**Hand-over after the visit to the supermarket chain**

The chain has staff walk the aisles to look for empty shelves and wrong price labels, and they miss many. It wants a shelf-scanning store robot: it drives itself along the aisle during opening hours and photographs the whole shelf on its left. The chain buys by tender, 300 a year for three years.

What they need:
- Pictures from the floor up to 2,440 mm, taken about 700 mm from the shelf at 0.2 m/s. Between aisles, 0.5 m/s.
- Four hours' work at about 300 W, then an unattended recharge within 5 hours.
- Stockroom doors limit it to 2,050 mm high. Shoppers must get past it, so the base may be 520 mm wide and 570 mm long at most. It must turn round within a 1 m circle.
- 65 kg at most, so that two people can get it onto a dolly.
- Ramps of 1 in 12, up, down and parked, and door sills 5 mm high.
- It must not fall over when leant 10 degrees in any direction.
- Anyone can stop it by hand, and it must hold still when power fails.
- Indoors, 5 to 35 °C, with dust, lint and wet mopping. Store staff change batteries and fuses, so these must be reachable without stripping the robot.

Price: EUR 18,000 each. The chain won't pay for tooling separately, and we can carry EUR 120,000 of it in all, which is EUR 400 on each of the first year's robots.

Our side: we build mobile machines in mid-size series, with our own machine shop, sheet-metal shop, electronics line and final assembly. Regular suppliers do castings, forgings, plastics of every kind, rubber, profiles, springs, printing, gears, painting and plating.

**Design reasoning**

## What the store asks, in newtons and watt-hours

I work with 55 kg, which weighs 540 N.

- Ramp of 1 in 12: 540 × 0.083 = 45 N. Rolling, taken as 2%: 11 N. Speeding up at 1 m/s²: 55 N. Together 111 N.
- Energy: 300 W × 4 h = 1,200 Wh.
- The shelf's top is 390 above the tallest robot that fits the doors.

## Main choices

| Question | Option | Outcome |
|---|---|---|
| Seeing 2,440 | Mast as high as the shelf | Fails the 2,050 door |
| | One camera on a lift | Must climb 1.3 m again and again while the robot drives, with a moving cable |
| | **Seven fixed cameras, the end ones tilted** | 1,830 high, nothing moves |
| Tower | In the middle | The lowest cameras look through the body |
| | **On the left edge** | Clear view from top to bottom, but the mass sits off-centre |
| Drive | Driven axle amidships, casters at all corners | Even at 570 long, only about 186 is left between lidar and motors for a 200 × 214 battery. Raising 11.5 kg by 100 lifts the mass centre 21 |
| | **Driven axle at the rear, two casters in front** | The battery lies low, ahead of the motors |
| Large covers | Injection moulded | Seven tools at perhaps EUR 30,000 make 210,000: over the limit |
| | **Formed from sheet** | Cheap forms, edges routed |

## A camera column that ends below the door

The cameras stand 220 apart, from 380 to 1,700 high. The top one tilts 25° up and the bottom one 25° down. The shelf's top lies atan((2,440 − 1,700)/700) = 47° above the top camera. A lens with a 45° upright view reaches 25 + 22.5 = 47.5°. That picture starts at 1,730, and the next camera's ends at 1,770, so they overlap by 40. Seven light boards and three depth sensors share the column.

Two 40 × 40 aluminium profiles carry it, each held by one M8 screw from below. A 50 N push at 1.5 m gives 50 × 1.27 = 64 N m at the foot. Over the 20 from screw to profile edge, that is 1,600 N a screw. Two bulkheads brace the profiles up to 530.

## Four wheels on a floor that isn't flat

Four rigid wheels would rock. So the robot stands on three points: both casters and the left wheel, whose spring (224 N) holds its arm on a rubber buffer. The right wheel floats on a softer spring: 14 of squeeze × 7.67 N/mm = 107 N. Both wheels can rise 6, and the right one can also drop 5. I estimate 181 N on the left tyre and 134 N on the right.

The axle sits as far back as the cover's round corners let the tyres go. Two acetal skids behind it, 8 above the floor, catch a backward lean at about 5°.

## What each driven wheel needs and has

| | Needed | Available |
|---|---|---|
| Torque | 111 N / 2 × 0.075 m = 4.2 N m | 8 N m rated |
| Speed | 0.5 m/s | 384° a second, or 384 / 360 × π × 0.15 = 0.50 m/s |
| Brake on a ramp | 45 N | 2 × 6 N m / 0.075 m = 160 N |

The wheel's load stays off the gearbox: two 6002 bearings carry it in their own housing. The wheel's middle lies 12.5 outside the middle of the outer bearing. With the robot's whole weight on one wheel, the 15 axle sees 540 × 12.5 / 331 = 20 MPa there.

Motor, gearbox, brake and encoder are bought as one unit. Casters, battery, computers, cameras, lidar and motor controller are bought too.

## Pieces, with tooling money kept for what repeats

| Pieces | Material | Process |
|---|---|---|
| Chassis pan; battery box | Steel S235; DC01 | Laser, bent, painted |
| Deck, floor, bulkheads, tray, spine, brackets | Aluminium 5052 | Laser, bent where needed |
| Tower rails, camera brackets, light rail | Aluminium 6063 | Sawn profile, drilled |
| Drive arms, pivot blocks | Aluminium 6061 | Milled |
| Housings, hubs; axles | Aluminium 6061; steel C45 | Turned; axle seats ground |
| Tyres | TPU | Moulded onto the hubs, into a groove and flutes |
| Skirt, body, head, tower casing | ABS V0 | Formed, routed |
| Tower face, cheeks, brow plate | ABS V0 | Routed from flat sheet |
| 30 lugs and 13 ball studs, pods, tower cap, foot covers | ABS V0 | Injection moulded |
| Lidar bezel, sill, shoulder, hood, dock block | PA12 | Powder printed |
| Signal panels; light ring | Polycarbonate; acrylic | Formed; routed |

Forming asks for draft, so the skirt and body split into front and rear halves whose sides taper by 1.5°. Screws can't hold in 3 sheet, so the covers get bonded lugs. At 43 lugs and studs a robot, or 12,900 a year, small moulds pay. The printed pieces are needed once per robot, so they get no tool. The tower cap is the exception: needed once, and still moulded.

All ABS in this table is the V0 grade, down to the lugs, as plain ABS burns on once it's lit. The flat pieces are routed, because the flame retardant in V0 gives off harmful fumes under a laser.

## Air, current and stopping

Air enters through washable foam in the 25 gap between base and body. One fan draws it through the vision computer's fins, and a second blows it out at the tower's top. At the fan's free flow of 64 m³/h, 120 W warms the air by 120 / (1.2 × 1,005 × 0.018) = 6 K. The real flow will be lower.

The battery holds 25.6 V × 50 Ah = 1,280 Wh. The charging contacts feed it ahead of the main breaker, so it charges while switched off.

The stop button has two channels. Each drops one of two relays in series ahead of the motor controller, and the spring brakes close. The computers stay on.

Motor leads stay in the base, with a loop for the arms' travel. Power rises through the deck, and the tower's cables are tied to its sheet spine.

## Built upward, opened at the skirt

Drive units go into the pan from the sides, then come electrics, battery box and deck. Bolts through the deck load the wheel springs. Battery, tower foot, body frame, tower and covers follow, and the skirt is last.

Either skirt half comes off alone: four bolts in front, two at the rear. Battery and lidar lie behind the front half, the power board's fuses and the driven wheels behind the rear one. With the head and the rear body shell off as well, backing off a deck bolt frees a spring, and that drive unit comes out sideways.

## The visit's list, answered

The model below still lacks the changes asked for here, and can't be released without them.

| Asked | Verdict |
|---|---|
| 2,050 high | Met: 1,830 |
| 520 × 570 | Met: 469 × 512, screw heads included |
| 1 m turning circle | Met: 0.89 m, about the middle of the axle. The full 520 × 570 takes it to 2 × (√(211² + 389²) + 38) = 961, with front corners still rounded by 38; to be checked on the bumper's outline |
| 65 kg | 55 kg estimated, which leaves 10 for the larger battery, bumpers and ballast together; to be weighed |
| Shelf to 2,440 | Reached with 24 to spare at 700, but missed nearer than 740 / tan 47.5° = 678, so the top camera needs a wider lens; to be tested |
| 0.2 and 0.5 m/s | 0.2 met. 0.5 is only just reached, and at rated load missed on a nearly flat battery: at 20 V, at most 0.50 × 20 / 24 = 0.42. The gear must be faster than 40:1, with torque and brake worked out again; to be tested |
| 4 h | Missed once the battery wears: 1,280 / 300 = 4.3 h when new and at room temperature, but 3.4 h at 80% of its capacity; to be tested at 5 °C |
| Recharge in 5 h | 50 Ah / 12 A = 4.2 h when switched off; to be tested, as charging slows near the end and whatever stays on takes part of the current. Missed when left on: with 2.7 A for navigation and small units, 50 / (12 − 2.7) = 5.4 h, so charger, fuse and leads must be sized for more, and for a larger battery. Unattended isn't shown: the station it must drive onto isn't in the model yet |
| Ramp of 1 in 12 | Torque and brakes suffice; grip isn't shown. Braked at 1 m/s² nose down, the driven tyres must hold 89 N while carrying about 315 − 100 × 427 / 301 = 173 N: the controller must brake more gently there. The skids' heels clear the ramp's foot by only a few tenths. Starting there puts about 315 + 142 − 134 = 323 N on the left tyre, its 224 N spring gives and the heels touch, so they must be raised; to be tested |
| 5 sill | To be tested; the skids clear it by 3. From a standstill the casters need about 225 × 15 / 20 = 169 N, a grip of 169 / 315 = 0.54, which a wet floor may not give: larger casters or a run-up must be worked out |
| 10° lean | About 16°: 17° from an estimated mass centre 427 high and 134 ahead of the axle, less 1° as the wheel springs give by 6; to be tested |
| Stop by hand, hold without power | Holding met: spring brakes. Stopping missed: the one latching button is small, and low down at the rear |
| 5 to 35 °C, dust, mopping | To be tested |
| Battery and fuses within reach | Met for the battery and the power board's fuses: one skirt half each, and for the battery also two screws and the gate with the lidar. Missed for the control board's fuses, which sit behind the head and the rear body shell; these must move to the power board, with more wires through the deck |
| Price and tooling | Not costed; the robot, and all its tooling against EUR 120,000, must be before release. Formed covers, flat sheet and printed one-offs serve it |

Weak spots I accept or hand on:
- A push of about 50 N at 1.5 m towards the tower's side tips it over (540 × 141 / 1,500). The full 520 width would add only 9 N. From the front, 48 N lifts the casters, and about 70 N takes it over the skids. It must still get the full 520, and ballast low at the front right, against both pushes, within the 65 kg. If it then fails a push test, the chain must be asked for more width or weight.
- The motors' full torque could rear it onto its skids, so the controller limits starts and stops to 1 m/s².
- The stop button is small and only 345 above the floor, which is not what ISO 13850 wants. A red mushroom button must go on the tower, 600 to 1,700 up, and there at about 900, just above the head: a press of 45 N at 1,700 would tip the robot, but at 900 it takes 540 × 141 / 900 = 85 N. Its lead up the tower has to be worked out, and so has another way off for the head, which lifts straight past that spot. There is no bumper: each end needs one that trips the stop relays. The 570 leaves each 29, but from 0.5 m/s the brakes need at least 0.5² × 65 / (2 × 160) = 51 mm, and more if the tyres slip, so ahead a safety-rated scanner must trip the relays before contact. The controller holds reversing to 0.2 m/s, which needs 8 mm, plus 2 for each 10 ms that relays and brakes take to act. That delay must be counted at both ends.
- With a flat battery the brakes stay shut, and it must be put on the dolly, or get a charged battery, with which the release switch at the rear opens them. Dragged by its tower it tips, so two labels forbid that, on the tower's front and rear, 1,300 up.
- The battery has 6% to lose before four hours are gone. It must be larger, sized for cold and wear, which costs weight and room. Wear to 80% alone asks for 1,200 / 0.8 = 1,500 Wh, or 59 Ah. What cold adds, and where the larger case fits, has to be worked out. That case must be V0 too: the battery's order names no grade yet.

design.py (build123d, millimetres) builds the pieces and their assembly, and ends with product, the parts list, where each made piece names the folder of its shop programs. Its other words: bodies: what moves as one, the first standing still; joins: how the copies of a body hold; joints: a tree, each at 0 in the pose drawn; stops: copies that meet at the end of a range; rolls: how it runs on the floor; springs: their two ends; order: each copy with the way it comes from, and how far; show: about six seconds of the product at work; along: threaded on before the wire is fixed; yearly: how many are made in a year; spec: the ratings, loads, sizes and flows of such a product; drives: what moves each axis; harnesses: wires and cables with their ends, holds and runs, cut to length. Part 1 of 4:

FILE: design.py
"""Shelf-scanning store robot: two driven wheels and two casters under a blue skirt, a white body, and a camera tower on its left."""
import contextlib
import functools
import math

from build123d import *


# The front faces -y and the robot's left is +x.
ENDS = FRONT, REAR = -1, 1
SIDES = (1, -1)
HEIGHT = 1830
WALL = 3  # formed covers
PANE = 2  # windows
DRAFT, RIB = 1.2, 2  # mouldings
SEAM = 1  # gap between covers
FAR = 2000  # reach of a through cut

# Plan of skirt, ring and body
HALF_WIDTH = 226
SIDE_DRAFT = 1.5  # the halves leave their forms front and rear
END_REACH = {FRONT: 256, REAR: 250}
END_BOW = 8
CORNER = {FRONT: 35, REAR: 55}

# Skirt: rows of height and inset
SKIRT_PROUD = 3
SKIRT_TUCK = ((38, 10), (63, 2.5), (88, 0))  # front and rear only
SKIRT_CROWN = ((193, 0), (205, 1), (217, 4))
LIDAR_Z, LIDAR_SLOT, CASTER_ARCH = 85, (108, 50, 5), (33, 6.5)
BREAKER_X, BREAKER_Z, BREAKER_SLOT = 158, 142, (16, 28, 3.5)
RELEASE_TURN = 60  # the brake release has a like slot, so far round the rear left corner

# Ring and body
RING_Z, RING_T, RING_W, RING_TAPE = 244, 12, 16, (9, 1)  # it stands on foam tape, which lets the acrylic grow
RING_STEP, RING_GROOVE, RING_NOTCH = (4.5, 9.5), (8, 13, 2), 8  # inset and height; insets of the two walls, and the floor
RING_PLAY = 2  # the shells lap over its step, and hang this far above it
BODY_Z, BODY_TOP = RING_Z + RING_TAPE[1] + RING_STEP[1] + RING_PLAY, 594
BODY_LEAN = 4
BODY_TOP_REACH, BODY_TOP_BOW = {FRONT: 243, REAR: 226.4}, {FRONT: 26, REAR: 7}
LIP_HALF, LIP_DIP = 130, 11  # the dip under the front sensor
SILL_HALF, SILL_DEEP, SILL_SLOPE = 100, 34, 17  # the ledge behind it
REAR_PANEL_Z, REAR_PANEL = 466, (214, 105, 20)
STOP_Z, STOP_HOLE = 345, 22.3  # IEC 60947-5-1 panel hole
PANEL_LAP = 8

# Head: rows of height, reach of the front and its bow
HEAD_Z, HEAD_HALF, HEAD_LEAN = 597, 198, 7
HEAD_ROWS = ((597, 246, 36), (740, 221, 32), (880, 176, 28))
HEAD_REAR, HEAD_REAR_BOW, HEAD_CORNER = 224, 7, {FRONT: 30, REAR: 50}
HEAD_ROOF = ((-260, 864), (-20, 861), (240, 783))
HEAD_EDGE, HEAD_DRAFT_Y = 24, 128
CAP_SEAM_Y, TONGUE_Y, TONGUE_HALF, TONGUE_R = 141, 174, 146, 25
BROW_Y, BROW_SLOPE, BROW_T = -210.5, 37, 2  # the facet under the brow leans out from upright
BROW_HALF, BROW_RISE = 181, 48
BROW_WINDOW = (74, 54, 44)  # wide below, wide above, high
CHIN_WINDOW = (30, BROW_WINDOW[0], 30)  # it carries the brow's window on over the sill
GRIP_Y, GRIP_HALF, GRIP_RISE = -22, 148, 19  # the arch on the right side
FRONT_PANEL_Z, FRONT_PANEL = 757, (172, 110, 12)
RECESS_TOP, RECESS_HALF, RECESS_R, RECESS_LEAN, RECESS_BLEND = 730, 76, 26, 15, 5
REAR_WINDOW = (50, 18, 3.5)

# Tower
TOWER_X, TOWER_BACK, TOWER_HALF = 237, 86, 140
TOWER_DRAFT, TOWER_BOW, TOWER_CORNER = 2.5, 28, 32
TOWER_SEAM_Z, CAP_H, CAP_EDGE = 642, 14, 11
CASING_TOP = HEIGHT - CAP_H
VENT_Z, VENT, VENT_PITCH, VENT_COUNT = 1740, (44, 5), (54, 13), (2, 7)
POD_X, POD_Z, POD = 183, 1748, (100, 108, 12)
POD_FOOT, POD_TILT, POD_FLARE = 8, 14, 16
HOOD_Z, HOOD, HOOD_FOOT, HOOD_TILT, HOOD_ROOF = 1630, (54, 26, 6), 8, 32, 36
PLUG_X, PLUG_Z, PLUG_HOLE = 186, 1178, 20
LABEL, LABEL_Z = (80, 50, 3, 0.2), 1300  # dragged by its tower, the robot tips
POD_RIM, POD_LEAD_HOLE, POD_SCREW_HOLE, CAP_LIP = 3, 16, 3.8, 3
FACE_X, FACE_Z, CHEEK_W, FOOT_COVER_ZS = TOWER_X - WALL, RING_Z + SEAM, 96, (48, SKIRT_CROWN[-1][0])
BEZEL_DEEP, FILTER_T = 13, 1
GAP_H, FILTER_INSET, FILTER_W, FILTER_X = 25, 46, 12, 218  # the dark gap is the air inlet
FILTER_LAYER, FILTER_SUNK = 15, 3.5  # two layers fill the gap tightly and stay open to air; drawn into deck and floor

# Fastenings
CLEAR = {3: 3.4, 4: 4.5, 5: 5.5, 6: 6.6, 8: 9, 10: 10.5}
PITCH = {3: 0.5, 4: 0.7, 5: 0.8, 6: 1, 8: 1.25, 10: 1.5}
CLINCH = {4: (5.4, 7.9, 2), 5: (6.4, 8.7, 2), 6: (8.7, 11, 4)}  # shank, body, height
STANDOFF_D, STANDOFF_H = 4.2, 10
TAPPING_PILOT, BLIND_M6, DRIVER_WAY = 3.1, 16, 9
BOND, INLAY = 0.1, 0.2  # glue line, and the gap round what is let into an opening
UP, DOWN = (Align.CENTER, Align.CENTER, Align.MIN), (Align.CENTER, Align.CENTER, Align.MAX)

# Cover fittings
LUG_W, LUG_END, LUG_BOSS = 28, 7.5, 8
SKIRT_LUG, SKIRT_LUG_REACH, SKIRT_HOOK = ((0, -44), (0, -20), (-4, -8), (-19, -8), (-19, -18), (-6, -44)), 12.5, (3.7, 7.5, 1.5)  # the hook: thick, high, lead-in
SIDE_LUG, SIDE_LUG_REACH, SEAM_LUG_Y = ((0, 0), (0, 40), (-6, 40), (-18, 16), (-18, 0)), 11, 15
END_LUG_X, END_LUG_H = {FRONT: 88, REAR: 146}, 24
FRONT_LUG, FRONT_LUG_REACH = ((-3, END_LUG_H), (-11, 13), (-21, 13), (-21, 0)), 14
REAR_LUG_REACH, REAR_PEG, REAR_PEG_Z, REAR_PEG_WAY = 9.5, (9, 9, 2), 15, (LUG_W + 1.5, 10, 0.5)  # the peg: long, high, lead-in
INSERT, INSERT_HOLE, INSERT_BOSS = (6, 8), 10, 11  # M5, heat-set
BODY_LUG_H, BODY_LUG_REACH, TOWER_LUG_H, TOWER_LUG_REACH = 14, 20, 18, 13
BODY_LUG_HOLE = 5.2  # lets the shell float on its M4 screws
STUD_PAD, STUD_W, STUD_REACH, STUD_BALL, STUD_NECK = 22, 16, 22, 8.8, 7.8
HEAD_STUD_Z, BODY_STUD_Z, CAP_STUD_X, CAP_STUD_Z = 612, 260, 120, 755
CAP_POST_W, CAP_POST, CAP_POST_BOLTS = 32, (12, -17, -39), (-30, 18)  # outward from the stud: tip, web and toe; the screws and their pitch
STUD_GROMMET, CABLE_GROMMET, GROMMET_LIP = (12, 8), (32, 27), 2  # panel hole, bore
RING_STRIP = (2, 8)
LUG_SLOT, FACE_SLOT = (6.5, 4.5, 2.2), (5.5, 7.5, 2.7)  # the long covers grow 1 mm a metre in 15 K

# Chassis
PAN_Z, PAN_T = 36, 3
PAN_TOP = PAN_Z + PAN_T
PAN_SIDE, PAN_REAR, PAN_FLANGE = 205, 226, 26
SIDE_WALL_Y, SIDE_WALL_W, REAR_WALL_W = -70, 72, 340
PAN_EAR = (223, 30)  # both halves of the skirt are bolted to it at their seam
PAN_HALF = ((105, -241), (105, -112), (PAN_SIDE - 2 * PAN_T, -112), (PAN_SIDE - 2 * PAN_T, -PAN_EAR[1]), (PAN_EAR[0], -PAN_EAR[1]), PAN_EAR, (168, 62), (120, 62), (120, 190),
            (REAR_WALL_W / 2, 190), (REAR_WALL_W / 2, PAN_REAR - 2 * PAN_T))
HATCH_Z, HATCH = 131, (250, 128, 2)
PANEL_Y, PANEL_Z, PANEL, PANEL_WELL, PANEL_BOLT_PITCH = 179, 125, (288, 112), 246, (272, 72)
DECK_Z, DECK_T, DECK_INSET = 212, 5, 5
DECK_TOP = DECK_Z + DECK_T
POST_X, POST_D = 138, 16
SKID_X, SKID_Y, SKID_CLEAR = 108, 241, 8  # their heels catch a backward lean at 5 degrees, and pass a 6 sill and a ramp of 1 in 12
SKID, SKID_NOSE, SKID_EDGE, SKID_HOLES, SKID_THREAD = (56, PAN_Z - SKID_CLEAR, 20), (36, 8), 3, (30, 46), 15
DOCK_Y, DOCK_BLOCK, DOCK_PITCH, DOCK_SCREWS = 195, (112, 34, 12), 48, 94
DOCK_BOSS, DOCK_BOSS_H, CONTACT_HEAD, CONTACT_NECK, CONTACT_LONG = 14, 7, (24, 3), (8, 14), 31
CHAIN_AT = (60, -218)  # static discharge chain

# Casters
CASTER_X, CASTER_Y, CASTER_H = 161, -175, 70
CASTER_D, CASTER_W, CASTER_TREAD, CASTER_TRAIL = 50, 48, 16.5, 19
CASTER_TAB_X, CASTER_TAB_W, CASTER_TAB_END = 154, 84, -198

# Drive units, with x measured outward from the midline
AXLE_Y, WHEEL_D, WHEEL_W, TRACK, TREAD = 145, 150, 32, 380, 6  # as far back as the skirt's corners allow
WHEEL_IN, WHEEL_OUT = (TRACK - WHEEL_W) / 2, (TRACK + WHEEL_W) / 2
HUB_D, HUB_RIM, HUB_WEB, HUB_HOLE, HUB_HOLES = WHEEL_D - 2 * TREAD, 4, 18, 32, (82, 6)
TYRE_KEY, RIM_GROOVE, RIM_FLUTE, RIM_FLUTES, FLUTE_PCD = 2, (16, 22), 8, 12, 142.5  # the tyre fills a groove of this depth, and flutes
ARM_X, ARM_T, ARM_BOSS, ARM_W = 128, 20, 84, 30
ARM_PIVOT, ARM_BUFFER, ARM_TAIL, ARM_H = -110, 60, 70, 86
ARM_SWING, ARM_DROOP = 3.1, {1: 0, -1: -2.5}  # 6 up at both wheels, and 5 down at the right one
ARM_RECESS, ARM_RECESS_DEEP = 56, 10
GEARBOX, MOTOR, BRAKE = (56, 50), (57, 45), (50, 27)  # diameter, length
GEAR_PILOT, GEAR_PCD, GEAR_SHAFT, GEAR_SHAFT_LONG = 32, 44, 12, 23
GEAR_KEY_X, GEAR_KEY, GEAR_KEY_DEEP, GEAR_KEYWAY_TO = 141.5, (16, 4), 2.5, 7.8  # DIN 6885 for a 12 shaft
KEYWAY_RELIEF, KEYWAY_END = 5, 15  # the cross hole that the blind keyway runs out into
BEARING_BORE, BEARING_D, BEARING_W, BEARING_X, SPACER_W = 15, 32, 9, 158, 6  # 6002-2RS
BEARING_SEAT, JOURNAL = BEARING_D + 0.012, BEARING_BORE + 0.005  # H7 and k5: only the ring that turns is tight
BEARING_END = BEARING_X + 2 * BEARING_W + SPACER_W
HOUSING_PCD, HOUSING_FLANGE, HOUSING_SPIGOT, HOUSING_NOSE, HOUSING_LIP = 70, 6, 3, 44, (27, 3)
CIRCLIP_GROOVE = (33.7, 1.3)  # DIN 472 for a 32 bore
AXLE_X, AXLE_HEAD, AXLE_SHOULDER, AXLE_SOCKET, AXLE_END = 134, 22, 19.5, 18, WHEEL_OUT - 0.5
KEY, KEY_DEEP, KEYWAY_TO = (16, 5), 3, 9.8  # DIN 6885 for a 15 shaft
SPACER_BORE, HUB_BORE, WHEEL_SEAT, SPIGOT_D = BEARING_BORE + 0.2, BEARING_BORE, BEARING_BORE - 0.03, ARM_RECESS - 0.05
AXLE_STEP, AXLE_THREAD, BLOCK_THREAD = 3, 13, 11
KEY_X = WHEEL_OUT - HUB_WEB / 2 - 0.7
PIVOT_D, BUSH, PIVOT_PLAY = 10, (12, 7, 18, 1), 0.1  # bush: outside, length, flange, its thickness
BLOCK_X, BLOCK, BLOCK_FLOOR, BLOCK_BOLTS = 111.7, (45, 36, 50), 17, (24, 22)
FORK = (ARM_X - BUSH[3] - PIVOT_PLAY, ARM_X + ARM_T + BUSH[3] + PIVOT_PLAY)
SPRING_D, SPRING_COILS, SPRING_FITTED = 22, 7, 45
# The tower stands on three points: both casters and the left wheel, whose spring (224 N) holds its arm on the buffer and gives only to a blow.
# The right wheel floats at mid-travel on a soft spring (107 N, 7.7 N/mm), so all four wheels stay loaded on an uneven floor.
SPRING_WIRE, SPRING_FREE = {1: 3, -1: 2.5}, {1: 58, -1: 59}
SEAT_D, SEAT_PILOT, CUP_T, CUP_PILOT_H, CUP_PIN, CUP_PRESS = 24, 15, 3, 8, (8, 8), 0.08
SPRING_Z = (WHEEL_D + ARM_H) / 2 + CUP_T
SEAT_H, SEAT_PILOT_H, JACK_LONG, JACK_HOLE, JACK_WAY = 26, 28, 40, 6.2, 17  # a bolt through the deck loads each spring, and frees it for service
JACK_TIP = DECK_TOP - JACK_LONG - SPRING_Z - SPRING_FITTED
BUFFER, BUFFER_STUD, BUFFER_SHIMS = {1: (20, 16.8, 20), -1: (20, 16.8, 10)}, {1: 18, -1: 15}, {1: 1, -1: 2}
BUFFER_PLATE, BUFFER_WASHER, BUMP_PAD = (18, 1.5), (6.4, 18, 1.6), (10, 3)

# Battery and bought electrics: their sizes, and the pitch of their screws
BATTERY_AT, BATTERY = (-6, -32), (200, 214, 154)  # to the right, against the tower's weight
BOX_T, BOX_PLAY, BOX_FOOT, BOX_LIP, BOX_STRAP, BOX_STRAP_Y = 1.5, 1, 22, 100, 84, -62
GATE, GATE_BOLT_PITCH, GATE_BOLT_Y, GATE_NOTCH = (180, 97, 64), 150, -166, (44, 44, 4)
BATTERY_PAD, BATTERY_PAD_Z, BATTERY_PAD_FITTED = (120, 25, 6), 86, 4
LIDAR_Y, LIDAR, LIDAR_HOLES = -214, (50, 50, 34), (40, 40)
DRIVER, DRIVER_HOLES = (120, 84, 26), (100, 60)
VISION_PC, VISION_HOLES = (160, 180, 90), (130, 140)
NAV_PC, NAV_HOLES = (160, 150, 50), (130, 110)
SWITCH, SWITCH_HOLES = (120, 110, 32), (90, 0)
ROUTER, ROUTER_HOLES = (100, 80, 28), (70, 0)
BREAKER_CUT, BREAKER_WAY, RELEASE_CUT, RELEASE_DEEP = (14.8, 34.2, 0.5), (17, 37, 2), (13, 19.4, 0.4), 12.5
SWITCH_POST, SWITCH_PLATE, SWITCH_BOLT_PITCH, RELEASE_WING, RELEASE_SUNK = 15, (26, 68), 54, (17, 13, 44), 7.5  # the wing: to its root, to its tip, high
SHROUD_T, SHROUD_ROOM, SHROUD_FOOT, SHROUD_LAP, SHROUD_HOLES = 1, 30, 24, 4, (144, -70)
FAN, FAN_T, FAN_HOLES, FAN_BORE = 80, 25, 71.5, 76
DUCT, DUCT_T, DUCT_Z = (108, 100, 41), 1, VENT_Z + 5
TOF, TOF_HOLES, TOF_LEAD_WAY = (40, 16, 9), 31, (18, 10, 2)
TOF_GAP, SADDLE, SADDLE_T = 0.5, (88, 20), 1  # so near its window that the emitter isn't mirrored into the lens
TOF_SUNK = PANE + TOF_GAP + TOF[2]

# Boards: width, height
BOARD_T, BOARD_EDGE, BOARD_HOLE = 1.6, 5, 3.2
POWER_BOARD, CONTROL_BOARD, SIGNAL_BOARD, LIGHT_BOARD = (104, 96), (130, 90), (120, 60), (36, 200)
DRIVE_SOCKET, DRIVE_PEGS = (33, -35), (3, 12.34, -3.18)  # Mega-Fit 76829: its pegs' holes, their pitch and offset
WATCHED = ("COIL1", "COIL2", "BETWEEN", "DRIVE", "DOCK", "RELEASE")  # what the control board reads on the power board
LINK = ("BRAKES", "RELAY2", "RELAY1", *(f"{net}_SENSE" for net in WATCHED))
LIGHT_HOLES, LIGHT_HOLES_X, LIGHT_SOCKET, LOW_LIGHTS, SUPPLY_VOLTS = 150, 9, 58, 3, 25.6

# Body frame
SHEET = 2
FLOOR_INSET, TRAY_INSET, TRAY_TOP, NOTCH_X = 4, 10, 578, 119
BULKHEAD_X, BULKHEAD_FLANGE = (-172, 160), 24
TIE_SLOT, FLOOR_WAY = (3, 6, 1), 44
DECK_TIES_AT, DECK_TIE_HOLE, DECK_TIE_PITCH = {1: ((191, 30), (104, 140)), -1: ((-156, 30), (-57, 140))}, 5, 11
COMPUTER_X, INLET_W, INLET_PITCH, INLET_COUNT, INLETS = -85, 10, 18, 8, ((-50, 68), (58, 30))  # under each computer's fins: y and length
SIGNAL_Y, BRACKET_FOOT = -150, 28

# Inside the tower
FOOT, FOOT_BOLTS, FOOT_DOWELS, DOWEL_SEAT = (84, 236, 10), (62, 90), 80, 5.97
SLOT_NUT_THREAD = 5  # thread diameter
SLOT_NUT_L = 22  # length along the groove
SLOT_NUT_W = 13.5  # width under the lips
SLOT_NUT_B = 6.4  # thickness under the lips
SLOT_NUT_EDGE = 4  # height of the upright sides, above the bevels
SLOT_NUT_NECK = 7.8  # width of the rib that stands in the opening
SLOT_NUT_RIB = 1.2  # height of that rib
SLOT_NUT_END = 8  # from the thread's axis to the near end
SLOT_NUT_BALL = 3.5  # diameter of the sprung ball
SLOT_NUT_OUT = 1.3  # the ball stands out, pressed in by the groove's floor
RAIL, RAIL_X, RAIL_Y, RAIL_TOP = 40, 142, 85, 1796
RAIL_Z = DECK_TOP + FOOT[2]
RAIL_SLOT = ((4.1, 20), (4.1, 15.5), (6.9, 15.5), (6.9, 18), (10.5, 18), (10.5, 12), (6.3, 7.8))  # half of a slot 8 groove
RAIL_LIP, RAIL_CORE, RAIL_VOID, RAIL_THREAD = 4.5, 6.8, (15.25, 5.5), 22
SPINE_X, SPINE_HALF, SPINE_Z, SPINE_TOP = RAIL_X + RAIL / 2 + SHEET, 130, RING_Z, 1800  # its outer face
SPINE_TAB, SPINE_TAB_Y, TAB_PLAY = 10, 118, 0.6  # it stands in two slots of the floor while it is bolted
SPINE_BOLT_ZS, FACE_POST = (275, 490, 710, 930, 1150, 1370, 1590, 1782), 70
CASING_LUG_ZS, CHEEK_LUG_ZS = (665, 1085, 1505, 1770), (310, 560)
CAMERA_X, CAMERA_Y, CAMERA, CAMERA_HOLES, CAMERA_TILT, LENS = 192, -110, (40, 40, 24), 30, 25, (16, 23)
CAMERA_PITCH, LIGHT_PITCH = 220, 210
CAMERA_ROWS = [(380 + CAMERA_PITCH * k, {0: -CAMERA_TILT, 6: CAMERA_TILT}.get(k, 0)) for k in range(7)]
BRACKET_LONG, BRACKET_BASE, BRACKET_LEG, BRACKET_FINS, BRACKET_FIN, BRACKET_BOLT, BRACKET_EYE = 50, (46, 6), (4, 43), (15, 40.5), (14, 2.5), 36, 14
LIGHT_Y, LIGHT_ZS = CAMERA_Y + 220, [350 + LIGHT_PITCH * k for k in range(7)]
LIGHT_RAIL_H, LIGHT_RAIL_FLANGE, LIGHT_RAIL_WEB, LIGHT_RAIL_FINS = 58, 4, 2.2, (16, 29, 42)
LIGHT_RAIL_Z, LIGHT_RAIL_LONG, LIGHT_RAIL_BOLT_ZS = LIGHT_ZS[0] - 102, LIGHT_ZS[-1] - LIGHT_ZS[0] + 204, LIGHT_ZS[::2]
DEPTH_Y, DEPTH_ZS, DEPTH, DEPTH_HOLES = 18, (460, 1120, 1560), (30, 100, 62), 70
LIGHT_WINDOW, CAMERA_WINDOW, DEPTH_WINDOW, COLUMN_PANE, COLUMN_PANE_Z = (32, 194, 6), (28, 44, 10), (26, 92, 8), (42, 1506, 4), 1001
DATA_Y, LAMP_Y = -24, 52  # lanes of the two tower harnesses


def tan(angle):
    return math.tan(math.radians(angle))


def sin(angle):
    return math.sin(math.radians(angle))


def cos(angle):
    return math.cos(math.radians(angle))


def facing(end, reach=0, z=0, x=0):
    """An upright plane that looks out of the front or the rear."""
    return Plane((x, end * reach, z), x_dir=(-end, 0, 0), z_dir=(0, end, 0))


def sideways(side, x, y=0, z=0):
    """An upright plane that looks to the left (1) or the right (-1)."""
    return Plane((x, y, z), x_dir=(0, side, 0), z_dir=(side, 0, 0))


def lifted(places, by):
    return [p * Pos(0, 0, by) for p in places]


def behind(places, by=0):
    """The same places, seen from the other side of a wall that is so thick."""
    return [p * Pos(0, 0, -by) * Rot(180, 0, 0) for p in places]


def grid(places, dx=0, dy=0):
    """Two or four places about each of these."""
    return [p * Pos(x, y) for p in places for x in sorted({-dx / 2, dx / 2}) for y in sorted({-dy / 2, dy / 2})]


def circle_of(d, count, start=45):
    return [Pos(d / 2 * cos(start + 360 / count * k), d / 2 * sin(start + 360 / count * k)) for k in range(count)]


def pierce(places, d, depth=6):
    """Holes that reach so far each way from their places."""
    with Locations(*places):
        Cylinder(d / 2, 2 * depth, mode=Mode.SUBTRACT)


def window(places, size, depth=6):
    with BuildSketch(*[Plane(p) for p in places], mode=Mode.PRIVATE) as outline:
        RectangleRounded(*size)
    extrude(outline.sketch, amount=depth, both=True, mode=Mode.SUBTRACT)


def turned(*rows):
    """A round body through (diameter, height) rows."""
    with BuildSketch(Plane.XZ, mode=Mode.PRIVATE) as section:
        Polygon(*[(d / 2, z) for d, z in rows], align=None)
    revolve(section.sketch, Axis.Z)


def folded(plane, path, t, width):
    """Sheet along a path of (x, y) corners, lying to its left, with an inside radius of one thickness."""
    path = [Vector(p) for p in path]
    left = [(b - a).normalized().rotate(Axis.Z, 90) for a, b in zip(path, path[1:])]
    pairs = list(zip([left[0], *left], [*left, left[-1]]))
    other = [p + (a + b) * (t / (1 + a.dot(b))) for p, (a, b) in zip(path, pairs)]
    with BuildSketch(plane, mode=Mode.PRIVATE) as section:
        Polygon(*path, *other[::-1], align=None)
        for p, q, (a, b) in list(zip(path, other, pairs))[1:-1]:
            for corner, radius in zip((p, q), (2 * t, t) if a.cross(b).Z > 0 else (t, 2 * t)):
                fillet(section.vertices().sort_by_distance(corner)[0], radius)
    extrude(section.sketch, amount=width / 2, both=True)


def half_plan(end, inset=0, half=HALF_WIDTH, reach=None, bow=END_BOW):
    """The front or rear half of the plan: drafted sides, round corners and a bowed end."""
    reach = (reach or END_REACH[end]) - inset
    x, y = half - inset - (reach - bow) * tan(SIDE_DRAFT), end * (reach - bow)
    with BuildSketch(mode=Mode.PRIVATE) as plan:
        with BuildLine():
            Polyline((-x, y), (inset - half, 0), (half - inset, 0), (x, y))
            ThreePointArc((x, y), (0, end * reach), (-x, y))
        make_face()
        fillet([v for v in plan.vertices() if abs(v.Y) > 1], CORNER[end] - min(inset, 25))
    return plan.sketch


def whole_plan(inset, **sizes):
    with BuildSketch(mode=Mode.PRIVATE) as plan:
        for end in (FRONT, REAR):
            add(half_plan(end, inset, **{k: v[end] if isinstance(v, dict) else v for k, v in sizes.items()}))
    return plan.sketch


def lens(half, rise, skirt=0):
    """A circular segment on the x axis, with a strip under it."""
    with BuildSketch(mode=Mode.PRIVATE) as shape:
        with BuildLine():
            ThreePointArc((-half, 0), (0, rise), (half, 0))
            Polyline((half, 0), *([(half, -skirt), (-half, -skirt)] if skirt else []), (-half, 0))
        make_face()
    return shape.sketch


def tower_plan(inset=0, past=0):
    """The tower's D section; past runs it on beyond its flat face."""
    x = TOWER_BACK + TOWER_BOW + inset
    near, wide = (TOWER_HALF - inset - (TOWER_X - at) * tan(TOWER_DRAFT) for at in (x, TOWER_X + past))
    with BuildSketch(mode=Mode.PRIVATE) as plan:
        with BuildLine():
            Polyline((x - inset / 3, -near), (TOWER_X + past, -wide), (TOWER_X + past, wide), (x - inset / 3, near))
            ThreePointArc((x - inset / 3, near), (TOWER_BACK + inset, 0), (x - inset / 3, -near))
        make_face()
        fillet(plan.vertices().group_by(Axis.X)[0], TOWER_CORNER - inset)
    return plan.sketch


# ---------------------------------------------------------------- The skin


@functools.cache
def skirt_form(end, wall=0):
    with BuildPart(mode=Mode.PRIVATE) as form:
        with BuildSketch(Plane.XY.offset(SKIRT_TUCK[-1][0])):
            add(half_plan(end, wall - SKIRT_PROUD))
        extrude(amount=SKIRT_CROWN[0][0] - SKIRT_TUCK[-1][0])
        for rows in (SKIRT_TUCK, SKIRT_CROWN):
            for z, inset in rows:
                slope = 2 * math.sqrt(inset * abs(rows[0][1] - rows[2][1])) / (rows[2][0] - rows[0][0])
                inset += wall * (math.hypot(1, slope) - 1)
                all_round, at_end = (0, inset) if rows is SKIRT_TUCK else (inset, 0)
                with BuildSketch(Plane.XY.offset(z)):
                    add(half_plan(end, wall - SKIRT_PROUD + all_round, reach=END_REACH[end] - at_end))
            loft()
    return form.part


BODY_TOP_PLAN = dict(half=HALF_WIDTH - (BODY_TOP - BODY_Z) * tan(BODY_LEAN), reach=BODY_TOP_REACH, bow=BODY_TOP_BOW)


@functools.cache
def body_form(end, wall=0):
    with BuildPart(mode=Mode.PRIVATE) as form:
        with BuildSketch(Plane.XY.offset(BODY_Z)):
            add(half_plan(end, wall))
        with BuildSketch(Plane.XY.offset(BODY_TOP)):
            add(half_plan(end, wall, BODY_TOP_PLAN["half"], BODY_TOP_REACH[end], BODY_TOP_BOW[end]))
        loft(ruled=True)
    return form.part


@functools.cache
def head_form(wall=0):
    with BuildPart(mode=Mode.PRIVATE) as form:
        for z, reach, bow in HEAD_ROWS:
            lean = (z - HEAD_Z) * tan(HEAD_LEAN) + wall / cos(HEAD_LEAN)
            x, front, rear = HEAD_HALF - lean, wall * 1.03 - reach, HEAD_REAR - lean
            bow, narrow = bow - wall / 4, x - (rear - HEAD_REAR_BOW - HEAD_DRAFT_Y) * tan(SIDE_DRAFT)
            with BuildSketch(Plane.XY.offset(z)) as plan:
                with BuildLine():
                    ThreePointArc((-x, front + bow), (0, front), (x, front + bow))
                    for side in SIDES:
                        Polyline((side * x, front + bow), (side * x, HEAD_DRAFT_Y), (side * narrow, rear - HEAD_REAR_BOW))
                    ThreePointArc((narrow, rear - HEAD_REAR_BOW), (0, rear), (-narrow, rear - HEAD_REAR_BOW))
                make_face()
                for end in ENDS:
                    fillet([v for v in plan.vertices() if v.Y * end > 0], HEAD_CORNER[end] - wall)
        loft()
        with BuildSketch(Plane.YZ):
            roof = Edge.make_three_point_arc(*HEAD_ROOF)
            with Locations(roof.arc_center):
                Circle(roof.radius - wall)
        extrude(amount=HALF_WIDTH, both=True, mode=Mode.INTERSECT)
        fillet(form.faces().sort_by(Axis.Z)[-1].edges(), HEAD_EDGE - wall)
    return form.part


BROW = Plane((0, BROW_Y, HEAD_Z), x_dir=(1, 0, 0), z_dir=(0, -cos(BROW_SLOPE), -sin(BROW_SLOPE)))
SILL = Plane(Pos(0, WALL - BODY_TOP_REACH[FRONT], BODY_TOP - LIP_DIP) * Rot(SILL_SLOPE, 0, 0))
RECESS_FLOOR = Plane((0, HEAD_REAR + 1, HEAD_Z), x_dir=(-1, 0, 0), z_dir=(0, cos(RECESS_LEAN), sin(RECESS_LEAN)))
RECESS_LONG = (RECESS_TOP - HEAD_Z) / cos(RECESS_LEAN)
RECESS_EAVE = Plane(RECESS_FLOOR.location * Pos(0, RECESS_LONG + 8, 8) * Rot(45, 0, 0))  # the slope that holds the rear window


def recess_form(wall=0):
    """The scoop in the back of the head, with flanks at 45 degrees."""
    with BuildPart(mode=Mode.PRIVATE) as form:
        for rise in (0, 30):
            grow = rise + wall * tan(22.5)
            with BuildSketch(RECESS_FLOOR.offset(rise - wall)) as outline:
                top, low = RECESS_LONG + grow, -40
                wide = [RECESS_HALF + grow / cos(10) + (RECESS_LONG - v) * tan(10) for v in (low, top)]
                Polygon((-wide[0], low), (wide[0], low), (wide[1], top), (-wide[1], top), align=None)
                fillet(outline.vertices().group_by(Axis.Y)[-1], RECESS_R + grow)
        loft(ruled=True)
        floor = form.faces().sort_by_distance(RECESS_FLOOR.origin)[0]
        fillet([edge for edge in floor.edges() if edge.center().Z > HEAD_Z], RECESS_BLEND + wall)
    return form.part


def tongue(grow=0):
    """The plan of all that lies ahead of the seam between head cover and rear cap."""
    with BuildSketch(mode=Mode.PRIVATE) as plan:
        with Locations((0, CAP_SEAM_Y - SEAM + grow)):
            Rectangle(3 * HALF_WIDTH, 2 * HALF_WIDTH, align=(Align.CENTER, Align.MAX))
        with Locations((0, TONGUE_Y + grow)):
            RectangleRounded(2 * (TONGUE_HALF + grow), 4 * TONGUE_R, TONGUE_R + grow, align=(Align.CENTER, Align.MAX))
        fillet([v for v in plan.vertices() if abs(v.Y - CAP_SEAM_Y + SEAM - grow) < 0.01 and abs(v.X) < HEAD_HALF], 7 - grow)
    return plan.sketch


def head_cover_plan():
    with BuildSketch(mode=Mode.PRIVATE) as plan:
        add(tongue())
        add(tower_plan(-SEAM, HALF_WIDTH), mode=Mode.SUBTRACT)
        with Locations((TONGUE_HALF, 0)):
            Rectangle(FAR, FAR, align=Align.MIN, mode=Mode.SUBTRACT)
    return plan.sketch


def on_wall(form, start, way, upright=True):
    """The place where a level ray leaves a form: upright with x out of the wall, or with z along the wall's normal."""
    point, normal = max(form.find_intersection_points(Axis(start, way)), key=lambda hit: hit[0].dot(Vector(way)))
    out = Vector(normal.X, normal.Y).normalized()
    return (Plane(point - out * BOND, x_dir=out, z_dir=(0, 0, 1)) if upright else Plane(point, x_dir=out.rotate(Axis.Z, 90), z_dir=normal)).location


def on_tower(end, x, z):
    """A place on the tower's front or rear face."""
    return facing(end, TOWER_HALF - (TOWER_X - x) * tan(TOWER_DRAFT), z, x).location * Rot(0, end * TOWER_DRAFT, 0)


STOP_SEAT = on_wall(body_form(REAR), (0, 1, STOP_Z), (0, 1, 0), upright=False)
PLUG_SEAT = on_tower(REAR, PLUG_X, PLUG_Z)
POD_SEATS = [on_tower(end, POD_X, POD_Z) for end in ENDS]
HOOD_SEAT = sideways(-1, TOWER_BACK, z=HOOD_Z).location
POD_FACE = Pos(0, 0, POD_FOOT + POD[1] / 2 * tan(POD_TILT)) * Rot(POD_TILT, 0, 0)
HOOD_FACE = Pos(0, 0, HOOD_FOOT + HOOD[1] / 2 * tan(HOOD_TILT)) * Rot(HOOD_TILT, 0, 0)
POD_LEAD_HOLES = [seat * Pos(0, face.position.Z * tan(tilt)) for seats, face, tilt in ((POD_SEATS, POD_FACE, POD_TILT), ([HOOD_SEAT], HOOD_FACE, HOOD_TILT)) for seat in seats]
POD_DRIVER_WAYS = grid(POD_LEAD_HOLES, TOF_HOLES)  # to reach the sensors' screws
CASTER_ARCHES = [(side * CASTER_X, SKIRT_TUCK[0][0] - LIDAR_Z) for side in SIDES]
SKIRT_CORNER = half_plan(REAR, -SKIRT_PROUD).edges().filter_by(GeomType.CIRCLE).sort_by(Axis.X)[-1]
RELEASE_SLOT = Pos(SKIRT_CORNER.arc_center) * Rot(0, 0, -RELEASE_TURN) * facing(REAR, SKIRT_CORNER.radius, BREAKER_Z).location


def skirt_half(end):
    with BuildPart() as skirt:
        add(skirt_form(end))
        add(skirt_form(end, WALL), mode=Mode.SUBTRACT)
        split(bisect_by=facing(end, SEAM / 2))
        with BuildSketch(facing(end, z=LIDAR_Z) if end == FRONT else facing(end, z=BREAKER_Z, x=BREAKER_X)):
            RectangleRounded(*(LIDAR_SLOT if end == FRONT else BREAKER_SLOT))
            if end == FRONT:
                with Locations(*CASTER_ARCHES):
                    add(lens(*CASTER_ARCH, 5))
        extrude(amount=FAR, mode=Mode.SUBTRACT)
    return skirt.part


def make_skirt_front():
    return skirt_half(FRONT)


def make_skirt_rear():
    shell = skirt_half(REAR)
    with BuildPart() as skirt:
        add(shell)
        window([RELEASE_SLOT], BREAKER_SLOT)
    return skirt.part


def body_shell(end):
    with BuildPart(mode=Mode.PRIVATE) as shell:
        add(body_form(end))
        add(body_form(end, WALL), mode=Mode.SUBTRACT)
        split(bisect_by=facing(end, SEAM / 2))
        with BuildSketch(Plane.YZ):
            Rectangle(2 * TOWER_HALF, FAR)  # the tower stands in the left wall
        extrude(amount=FAR, mode=Mode.SUBTRACT)
    return shell.part


def make_body_front():
    with BuildPart() as shell:
        add(body_shell(FRONT))
        with BuildSketch(facing(FRONT, z=BODY_TOP)):
            add(lens(LIP_HALF, LIP_DIP, 5), rotation=180)
        extrude(amount=FAR, mode=Mode.SUBTRACT)
    return shell.part


def make_body_rear():
    with BuildPart() as shell:
        add(body_shell(REAR))
        with BuildSketch(facing(REAR, z=REAR_PANEL_Z)):
            RectangleRounded(*REAR_PANEL)
        extrude(amount=FAR, mode=Mode.SUBTRACT)
        pierce([STOP_SEAT], STOP_HOLE)
    return shell.part


def make_head_cover():
    with BuildPart() as cover:
        add(head_form())
        add(head_form(WALL), mode=Mode.SUBTRACT)
        extrude(head_cover_plan(), amount=FAR, dir=(0, 0, 1), mode=Mode.INTERSECT)
        split(bisect_by=BROW, keep=Keep.BOTTOM)
        with BuildSketch(facing(FRONT, z=FRONT_PANEL_Z)):
            RectangleRounded(*FRONT_PANEL)
        with BuildSketch(Plane((0, GRIP_Y, HEAD_Z), x_dir=(0, -1, 0), z_dir=(-1, 0, 0))):
            add(lens(GRIP_HALF, GRIP_RISE, 5))
        extrude(amount=FAR, mode=Mode.SUBTRACT)
    return cover.part


def make_head_cap():
    with BuildPart(mode=Mode.PRIVATE) as room:
        add(head_form(WALL))
        add(recess_form(WALL), mode=Mode.SUBTRACT)
    with BuildPart() as cap:
        add(head_form())
        add(recess_form(), mode=Mode.SUBTRACT)
        fillet(cap.edges(Select.NEW), WALL)
        add(room.part, mode=Mode.SUBTRACT)
        extrude(tongue(SEAM), amount=FAR, mode=Mode.SUBTRACT)
        with BuildSketch(RECESS_EAVE):
            RectangleRounded(*REAR_WINDOW)
        extrude(amount=WALL + 1, both=True, mode=Mode.SUBTRACT)
    return cap.part


def make_tower_casing():
    with BuildPart() as casing:
        with BuildSketch(Plane.XY.offset(TOWER_SEAM_Z)):
            add(tower_plan())
            add(tower_plan(WALL, 1), mode=Mode.SUBTRACT)
        extrude(amount=CASING_TOP - BOND - TOWER_SEAM_Z)
        with BuildSketch(Plane.YZ):
            with Locations((0, VENT_Z)), GridLocations(*VENT_PITCH, *VENT_COUNT):
                SlotOverall(*VENT)
        extrude(amount=TOWER_X, mode=Mode.SUBTRACT)
        pierce(POD_LEAD_HOLES, POD_LEAD_HOLE)
        pierce(POD_DRIVER_WAYS, DRIVER_WAY)
        pierce([PLUG_SEAT], PLUG_HOLE)
    return casing.part


def opal_panel(form, end, z, size):
    """A formed pane that lies against the inside of its cover."""
    with BuildPart() as panel:
        with BuildSketch(facing(end, TOWER_HALF, z)):
            Rectangle(size[0] + 2 * PANEL_LAP, size[1] + 2 * PANEL_LAP)
        extrude(amount=HALF_WIDTH)
        add(form(WALL + BOND), mode=Mode.INTERSECT)
        add(form(WALL + BOND + PANE), mode=Mode.SUBTRACT)
    return panel.part


def make_front_panel():
    return opal_panel(head_form, FRONT, FRONT_PANEL_Z, FRONT_PANEL)


def make_rear_panel():
    return opal_panel(functools.partial(body_form, REAR), REAR, REAR_PANEL_Z, REAR_PANEL)


def brow_eye(inset=0, size=BROW_WINDOW):
    below, above, high = size
    with BuildSketch(mode=Mode.PRIVATE) as eye:
        Polygon((inset - below / 2, 2 + inset), (below / 2 - inset, 2 + inset), (above / 2 - inset, 2 + high - inset), (inset - above / 2, 2 + high - inset), align=None)
        fillet(eye.vertices(), 2)
    return eye.sketch


def make_brow_plate():
    with BuildPart() as plate:
        with BuildSketch():
            add(lens(BROW_HALF, BROW_RISE, 2))
            add(brow_eye(4), mode=Mode.SUBTRACT)
        extrude(amount=BROW_T)
    return plate.part


def make_brow_window():
    with BuildPart() as pane:
        extrude(brow_eye(), amount=FILTER_T)
    return pane.part


def make_chin_window():
    with BuildPart() as pane:
        extrude(brow_eye(size=CHIN_WINDOW), amount=FILTER_T)
    return pane.part


def flat_pane(w, h, r, t=PANE):
    with BuildPart() as pane:
        with BuildSketch():
            RectangleRounded(w, h, r)
        extrude(amount=t)
    return pane.part


def make_rear_window():
    return flat_pane(REAR_WINDOW[0] - 2 * INLAY, REAR_WINDOW[1] - 2 * INLAY, REAR_WINDOW[2] - INLAY, WALL)


def make_shoulder():
    """The sloping ledge that closes the arch on the right."""
    wall = Plane(sideways(-1, -HEAD_HALF, GRIP_Y, HEAD_Z).location * Rot(-HEAD_LEAN, 0, 0)).offset(-WALL - BOND)
    with BuildPart() as shoulder:
        with BuildSketch(wall):
            add(lens(GRIP_HALF - 10, GRIP_RISE - 2, 2))
        extrude(amount=2 * WALL + 1)
        split(bisect_by=Plane(wall.location * Pos(0, GRIP_RISE - 2, 0.5) * Rot(-22, 0, 0)), keep=Keep.BOTTOM)
        with BuildSketch(wall):
            add(lens(GRIP_HALF + 5, GRIP_RISE + PANEL_LAP, 2))
        extrude(amount=-PANE)
    return shoulder.part


def make_brow_sill():
    """The sloping ledge between the body's dip and the brow, with a flange that is bonded inside the body."""
    with BuildPart(mode=Mode.PRIVATE) as hollow:
        add(body_form(FRONT, WALL + BOND + PANE))
        split(bisect_by=SILL.offset(-PANE), keep=Keep.BOTTOM)
    with BuildPart() as sill:
        with BuildSketch(SILL):
            RectangleRounded(2 * SILL_HALF, 2 * SILL_DEEP, WALL)
        extrude(amount=-PANE - PANEL_LAP)
        add(body_form(FRONT, WALL + BOND), mode=Mode.INTERSECT)
        add(hollow.part, mode=Mode.SUBTRACT)
    return sill.part


def make_lidar_bezel():
    """A sleeve with a flange that is bonded to the inside of the skirt."""
    w, h, r = LIDAR_SLOT
    back = facing(FRONT, END_REACH[FRONT] - BEZEL_DEEP, LIDAR_Z)
    with BuildPart() as bezel:
        with BuildSketch(back):
            RectangleRounded(w + PANEL_LAP, h + PANEL_LAP, r + PANEL_LAP / 2)
        extrude(amount=2 * BEZEL_DEEP)
        add(skirt_form(FRONT, WALL + BOND), mode=Mode.INTERSECT)
        add(skirt_form(FRONT, WALL + BOND + PANE), mode=Mode.SUBTRACT)
        with BuildSketch(back):
            RectangleRounded(w - 2 * INLAY, h - 2 * INLAY, r - INLAY)
        extrude(amount=2 * BEZEL_DEEP)
        add(skirt_form(FRONT), mode=Mode.INTERSECT)
        window([back.location], (w - 2 * WALL, h - 2 * WALL, r - 2), 2 * BEZEL_DEEP)
    return bezel.part


def band(inset, wide, high):
    """A ring that follows the plan from one cheek of the tower round to the other."""
    with BuildPart() as ring:
        with BuildSketch():
            add(whole_plan(inset))
            add(whole_plan(inset + wide), mode=Mode.SUBTRACT)
            Rectangle(FAR, 2 * TOWER_HALF, align=(Align.MIN, Align.CENTER), mode=Mode.SUBTRACT)
        extrude(amount=high)
    return ring.part


def make_light_ring():
    """The strip sticks to the inner wall of the groove, and shines outward through the opal wall ahead of it."""
    (step, ledge), (outer, inner, floor) = RING_STEP, RING_GROOVE
    blank = band(0, RING_W, RING_T)
    with BuildPart() as ring:
        add(blank)
        for z, near, far in ((ledge, -SEAM, step), (floor, outer, inner)):
            with BuildSketch(Plane.XY.offset(z)):
                add(whole_plan(near))
                add(whole_plan(far), mode=Mode.SUBTRACT)
            extrude(amount=RING_T, dir=(0, 0, 1), mode=Mode.SUBTRACT)
        with Locations((0, END_REACH[REAR] - (outer + inner) / 2, floor)):
            Box(RING_NOTCH, RING_W, RING_T, align=(Align.CENTER, Align.MAX, Align.MIN), mode=Mode.SUBTRACT)  # for the strip's leads
    return ring.part


def make_ring_strip():
    return band(RING_GROOVE[1] - BOND - RING_STRIP[0], *RING_STRIP)


def make_ring_tape():
    return band((FLOOR_INSET + RING_W - RING_TAPE[0]) / 2, *RING_TAPE)


def filter_plan(inset):
    with BuildSketch(mode=Mode.PRIVATE) as plan:
        add(whole_plan(FILTER_INSET + inset))
        RectangleRounded(FILTER_X - inset, 2 * (TOWER_HALF - WALL - inset), FILTER_W + 4 - inset, align=(Align.MIN, Align.CENTER))
    return plan.sketch


def make_filter_band():
    """Open foam round the tower's foot. Its ends butt at the rear, so it pulls out through the gap to be washed."""
    with BuildPart() as layer:
        with BuildSketch():
            add(filter_plan(0))
            add(filter_plan(FILTER_W), mode=Mode.SUBTRACT)
            Rectangle(SEAM, FAR, align=(Align.CENTER, Align.MIN), mode=Mode.SUBTRACT)
        extrude(amount=FILTER_LAYER)
    return layer.part


def make_tower_cheek():
    return flat_pane(CHEEK_W, TOWER_SEAM_Z - SEAM - FACE_Z, 1, WALL)


def make_tower_face():
    with BuildPart() as face:
        with BuildSketch(sideways(1, FACE_X, z=FACE_Z)):
            RectangleRounded(2 * (TOWER_HALF - WALL) - SEAM, CASING_TOP - SEAM / 2 - FACE_Z, 1, align=(Align.CENTER, Align.MIN))
        extrude(amount=WALL)
        window([sideways(1, FACE_X, LIGHT_Y, z).location for z in LIGHT_ZS], LIGHT_WINDOW)
        window([sideways(1, FACE_X, CAMERA_Y, z + (FACE_X - CAMERA_X) * tan(tilt)).location for z, tilt in CAMERA_ROWS], CAMERA_WINDOW)
        window(DEPTH_WINDOWS, DEPTH_WINDOW)
        window(lifted(SPINE_BOLTS, FACE_POST), FACE_SLOT)
    return face.part


def make_column_pane():
    return flat_pane(*COLUMN_PANE)


def make_depth_pane():
    return flat_pane(DEPTH_WINDOW[0] + 2 * PANEL_LAP, DEPTH_WINDOW[1] + 2 * PANEL_LAP, 4)


def make_tower_cap():
    with BuildPart(mode=Mode.PRIVATE) as hollow:
        with BuildSketch(Plane.XY.offset(-CAP_LIP)):
            add(tower_plan(WALL + PANE, -WALL - PANE))
        extrude(amount=CAP_LIP + CAP_H - WALL, taper=DRAFT)
        fillet(hollow.edges().group_by(Axis.Z)[-1], CAP_EDGE - WALL - PANE)
    with BuildPart() as cap:
        extrude(tower_plan(), amount=CAP_H, dir=(0, 0, 1))
        fillet(cap.edges().group_by(Axis.Z)[-1], CAP_EDGE)
        extrude(tower_plan(WALL + BOND, -WALL - BOND), amount=CAP_LIP, dir=(0, 0, -1))
        add(hollow.part, mode=Mode.SUBTRACT)
    return cap.part


def make_foot_cover():
    """Half of the tower's lowest stretch. One lies on each half of the skirt, and comes off with it."""
    wide, high = TOWER_HALF - SEAM / 2, FOOT_COVER_ZS[1] - FOOT_COVER_ZS[0]
    face = sideways(-1, TOWER_X, TOWER_HALF - wide / 2)
    cell = ((wide - 2 * WALL + RIB) / 2, (high - 2 * WALL + RIB) / 2)
    with BuildPart() as cover:
        with BuildSketch(face):
            Rectangle(wide, high)
        extrude(amount=5 * WALL, taper=TOWER_DRAFT)
        extrude(whole_plan(-SKIRT_PROUD - BOND), amount=high, both=True, mode=Mode.SUBTRACT)
        with BuildSketch(face.offset(WALL)):
            with GridLocations(*cell, 2, 2):
                RectangleRounded(cell[0] - RIB, cell[1] - RIB, 1)
        extrude(amount=4 * WALL, taper=-DRAFT, mode=Mode.SUBTRACT)
    return cover.part


def pod_form(inset=0, under=0):
    """A wedge with a well for the sensor, flared past the face's tilt."""
    w, h, r = POD
    with BuildPart(mode=Mode.PRIVATE) as form:
        with BuildSketch(Plane.XY.offset(BOND)):
            RectangleRounded(w - 2 * inset, h - 2 * inset, r - inset)
        extrude(amount=h / 2, taper=DRAFT)
        split(bisect_by=Plane(POD_FACE).offset(-under), keep=Keep.BOTTOM)
        with BuildSketch(Plane(POD_FACE).offset(-TOF_SUNK - inset)):
            RectangleRounded(TOF[0] + 1 + 1.5 * inset, TOF[1] + 1 + 1.5 * inset, 1 + inset)
        extrude(amount=2 * TOF_SUNK, taper=-POD_FLARE, mode=Mode.SUBTRACT)
    return form.part


def make_sensor_pod():
    w, h, r = POD
    face = Plane(POD_FACE)
    with BuildPart() as pod:
        add(pod_form())
        add(pod_form(PANE, 2 * PANE), mode=Mode.SUBTRACT)
        with BuildSketch(face.offset(-PANE)):
            RectangleRounded(w - 2 * POD_RIM, h - 2 * POD_RIM, r - POD_RIM)
        extrude(amount=2 * PANE, taper=-POD_FLARE, mode=Mode.SUBTRACT)
        floor = Pos(face.offset(-TOF_SUNK - PANE / 2).origin)
        pierce(grid([floor], TOF_HOLES), POD_SCREW_HOLE)
        window([floor], TOF_LEAD_WAY)
    return pod.part


def sensor_holes(seat):
    pierce(grid([seat], TOF_HOLES), CLEAR[3], WALL)
    window([seat], TOF_LEAD_WAY, WALL)


def hood_form(inset=0, under=0):
    """A face that looks down, and a roof that slopes from its upper edge back to the wall."""
    w, h, r = HOOD
    tip = HOOD_FOOT + h * tan(HOOD_TILT)
    with BuildPart(mode=Mode.PRIVATE) as form:
        with BuildSketch(Plane((0, HOOD_ROOF / 2 - 1, -PANE))):
            RectangleRounded(w - 2 * inset, h + HOOD_ROOF - 2 - 2 * inset, r - inset)
        extrude(amount=2 * h)
        split(bisect_by=Plane(HOOD_FACE).offset(-under), keep=Keep.BOTTOM)
        split(bisect_by=Plane((0, h / 2, tip), z_dir=(0, tip, HOOD_ROOF)).offset(-inset), keep=Keep.BOTTOM)
    return form.part


def make_sensor_hood():
    """A small wedge on the tower's curved back."""
    w, h, r = HOOD
    curve = max(e.radius for e in tower_plan().edges().filter_by(GeomType.CIRCLE))
    with BuildPart() as hood:
        add(hood_form())
        add(hood_form(PANE, TOF_SUNK + PANE), mode=Mode.SUBTRACT)
        with Locations((0, 0, -curve)):
            Cylinder(curve + BOND, h + 2 * HOOD_ROOF, rotation=(90, 0, 0), mode=Mode.SUBTRACT)
        window([HOOD_FACE], (w - 2 * POD_RIM, h - 2 * POD_RIM, r - POD_RIM), PANE)
        window([HOOD_FACE], (TOF[0] + 1, TOF[1] + 1, 1), TOF_SUNK)
        sensor_holes(HOOD_FACE * Pos(0, 0, -TOF_SUNK))
    return hood.part


def make_pod_window():
    return flat_pane(POD[0] - 2 * POD_RIM - 0.6, POD[1] - 2 * POD_RIM - 0.6, POD[2] - POD_RIM)


def make_hood_window():
    return flat_pane(HOOD[0] - 2 * POD_RIM - 0.6, HOOD[1] - 2 * POD_RIM - 0.6, HOOD[2] - POD_RIM)


# Fittings bonded inside the covers: the wall is at x = 0


def fitting(corners, width, web):
    """A moulded block, drafted and cored from both sides down to a web."""
    with BuildSketch(mode=Mode.PRIVATE) as section:
        Polygon(*corners, align=None)
    core = offset(section.sketch, -RIB, kind=Kind.INTERSECTION, mode=Mode.PRIVATE)
    extrude(Plane.XZ * section.sketch, amount=width / 2, taper=DRAFT / 2)
    extrude(Plane.XZ.offset(width / 2) * core, amount=(web - width) / 2, taper=DRAFT, mode=Mode.SUBTRACT)
    mirror(about=Plane.XZ)

def make_skirt_lug():
    """Its hook slides behind a stud in the deck, and keeps the top of the seam shut."""
    thick, high, lead = SKIRT_HOOK
    back, ledge = SKIRT_LUG[3]
    half = LUG_W / 2 - 1
    with BuildPart() as lug:
        fitting(SKIRT_LUG, LUG_W, RIB)
        with BuildSketch(Plane.XY.offset(ledge - 1)):
            Polygon((back, 0), (back + 0.3, -half), (back + thick - lead, -half), (back + thick, 0), (back + thick - lead, half), (back + 0.3, half), align=None)
        extrude(amount=high + 1)
    return lug.part


def bolted_lug(corners, reach):
    """Stands on the pan's floor, with a brass insert for a bolt from below."""
    with BuildPart() as lug:
        fitting(corners, LUG_W, RIB)
        with Locations((-reach, 0, 1)):
            Cylinder(INSERT_BOSS / 2, INSERT_HOLE + 1, align=UP)
        pierce([Pos(-reach, 0, 0)], INSERT[0], INSERT_HOLE)
    return lug.part


def make_side_lug():
    return bolted_lug(SIDE_LUG, SIDE_LUG_REACH)


def lug_back():
    """Corners that follow the skirt's tuck up from the pan's floor."""
    wall = [on_wall(skirt_form(REAR, WALL), (1, 1, PAN_TOP + END_LUG_H * k / 3), (0, 1, 0)).position for k in range(4)]
    return [(p.Y - wall[0].Y, p.Z - PAN_TOP) for p in wall]


def make_front_lug():
    return bolted_lug((*lug_back(), *FRONT_LUG), FRONT_LUG_REACH)


def make_rear_lug():
    """Its peg enters a slot in the pan's rear wall, and its shoulder takes a kick."""
    long, high, lead = REAR_PEG
    half = [(-REAR_LUG_REACH - x, z) for x, z in ((0, high / 2), (long - 2 * lead, high / 2), (long, high / 2 - lead))]
    peg = [(x, REAR_PEG_Z + side * z) for side in SIDES for x, z in half[::side]]
    corners = (*lug_back(), (-REAR_LUG_REACH, END_LUG_H), *peg, (-REAR_LUG_REACH, 0))
    with BuildPart() as lug:
        fitting(corners, LUG_W, RIB)
    return lug.part


def wedge_lug(lean, high, reach, hole):
    with BuildPart() as lug:
        fitting(((0, 0), (-high * tan(lean), high), (-reach - LUG_END, high), (-reach - LUG_END, 0)), LUG_W, RIB)
        with Locations((-reach, 0, 1)):
            Cylinder(LUG_BOSS / 2, high - 2, align=UP)
        pierce([Pos(-reach, 0, 0)], hole, high)
    return lug.part


def make_body_lug():
    return wedge_lug(BODY_LEAN, BODY_LUG_H, BODY_LUG_REACH, BODY_LUG_HOLE)


def make_tower_lug():
    return wedge_lug(TOWER_DRAFT, TOWER_LUG_H, TOWER_LUG_REACH, TAPPING_PILOT)


def ball_stud(lean, drop):
    """A pad, a leg and a cored ball that snaps through a grommet so far below the pad."""
    top, end, heel, sole = -STUD_PAD * tan(lean), -STUD_REACH - LUG_END, LUG_END - STUD_REACH, GROMMET_LIP - drop
    with BuildPart() as stud:
        fitting(((0, 0), (top, STUD_PAD), (top - 2 * WALL, STUD_PAD), (end, 2 * WALL), (end, sole), (heel, sole), (heel, 0)), STUD_W, RIB)
        with Locations((-STUD_REACH, 0, sole - STUD_NECK)):
            Cylinder(STUD_GROMMET[1] / 2 - 0.05, STUD_NECK + 1, align=UP)
            Sphere(STUD_BALL / 2)
        for side in SIDES:
            with BuildSketch(facing(side, RIB / 2, sole - STUD_NECK / 2 - 1.2, -STUD_REACH)):
                SlotOverall(STUD_NECK + 1.6, 3, rotation=90)
            extrude(amount=STUD_BALL / 2, taper=-DRAFT, mode=Mode.SUBTRACT)
    return stud.part


def make_head_stud():
    return ball_stud(HEAD_LEAN, HEAD_STUD_Z - TRAY_TOP)


def make_body_stud():
    return ball_stud(BODY_LEAN, BODY_STUD_Z - RING_Z)


# ---------------------------------------------------------------- Where things are fastened
# Most places lie on the face that takes the piece, with z pointing away from that face.

DRIVES = {side: Plane((0, AXLE_Y, WHEEL_D / 2), x_dir=(0, 1, 0), z_dir=(side, 0, 0)).location for side in SIDES}
BLOCK_SEATS = {side: Pos(side * (BLOCK_X + BLOCK[0] / 2), AXLE_Y + ARM_PIVOT, PAN_TOP) * Rot(0, 0, 90 - 90 * side) for side in SIDES}
CASTER_SEATS = {side: Pos(side * CASTER_X, CASTER_Y, CASTER_H) for side in SIDES}
POST_SEATS = [Pos(side * POST_X, CASTER_Y, CASTER_H + PAN_T) for side in SIDES]
POST_H = DECK_Z - CASTER_H - PAN_T
SKID_SEATS = [sideways(1, side * SKID_X - SKID[2] / 2, SKID_Y, PAN_Z).location for side in SIDES]
SKID_THREADS = [facing(REAR, z=SKID[2] / 2, x=-ahead).location for ahead in SKID_HOLES]
SKID_BOLTS = lifted([seat * p for seat in SKID_SEATS for p in SKID_THREADS], PAN_T)
BUFFER_SEATS = {side: Pos(side * (ARM_X + ARM_T / 2), AXLE_Y + ARM_BUFFER, PAN_TOP) for side in SIDES}
SPRING_SEATS = [Pos(side * (ARM_X + ARM_T / 2), AXLE_Y, SPRING_Z) for side in SIDES]
CUP_HOLES = [facing(end, ARM_H / 2, ARM_T / 2).location for end in ENDS]
DOCK_SEAT = Pos(0, DOCK_Y, PAN_Z)
CHAIN_SEAT = Pos(*CHAIN_AT, PAN_Z)
LIDAR_SEAT = Pos(0, LIDAR_Y, PAN_TOP + SHEET)
BATTERY_SEAT = Pos(*BATTERY_AT, PAN_TOP)
BOX_HALF = BATTERY[0] / 2 + BOX_PLAY
BOX_BOLTS = grid([Pos(BATTERY_AT[0], BOX_STRAP_Y, PAN_TOP)], 2 * (BOX_HALF + 13), BOX_STRAP - 28)
GATE_Y = BATTERY_AT[1] - BATTERY[1] / 2 - BATTERY_PAD_FITTED
GATE_BOLTS = grid([Pos(0, GATE_BOLT_Y, PAN_TOP)], GATE_BOLT_PITCH)
HATCH_SEAT = facing(REAR, PAN_REAR, HATCH_Z).location
PANEL_BOLTS = grid([facing(REAR, PAN_REAR, PANEL_Z).location], *PANEL_BOLT_PITCH)
PANEL_TIES = {lead: facing(FRONT, -PANEL_Y, PANEL_Z + PANEL[1] / 2 - 7, x).location for lead, x in (
    ("left motor", -24), ("left encoder", -6), ("left brake", 44), ("right motor", -92), ("right encoder", -74), ("right brake", 14))}
DRIVER_SEAT = facing(REAR, PANEL_Y + SHEET, PANEL_Z - 11, -57).location
POWER_SEAT = facing(REAR, PANEL_Y + STANDOFF_H, PANEL_Z - 5, 61).location
SWITCHES_AT = facing(REAR, PAN_REAR, BREAKER_Z, BREAKER_X).location
SWITCH_BOLTS = grid([SWITCHES_AT], 0, SWITCH_BOLT_PITCH)
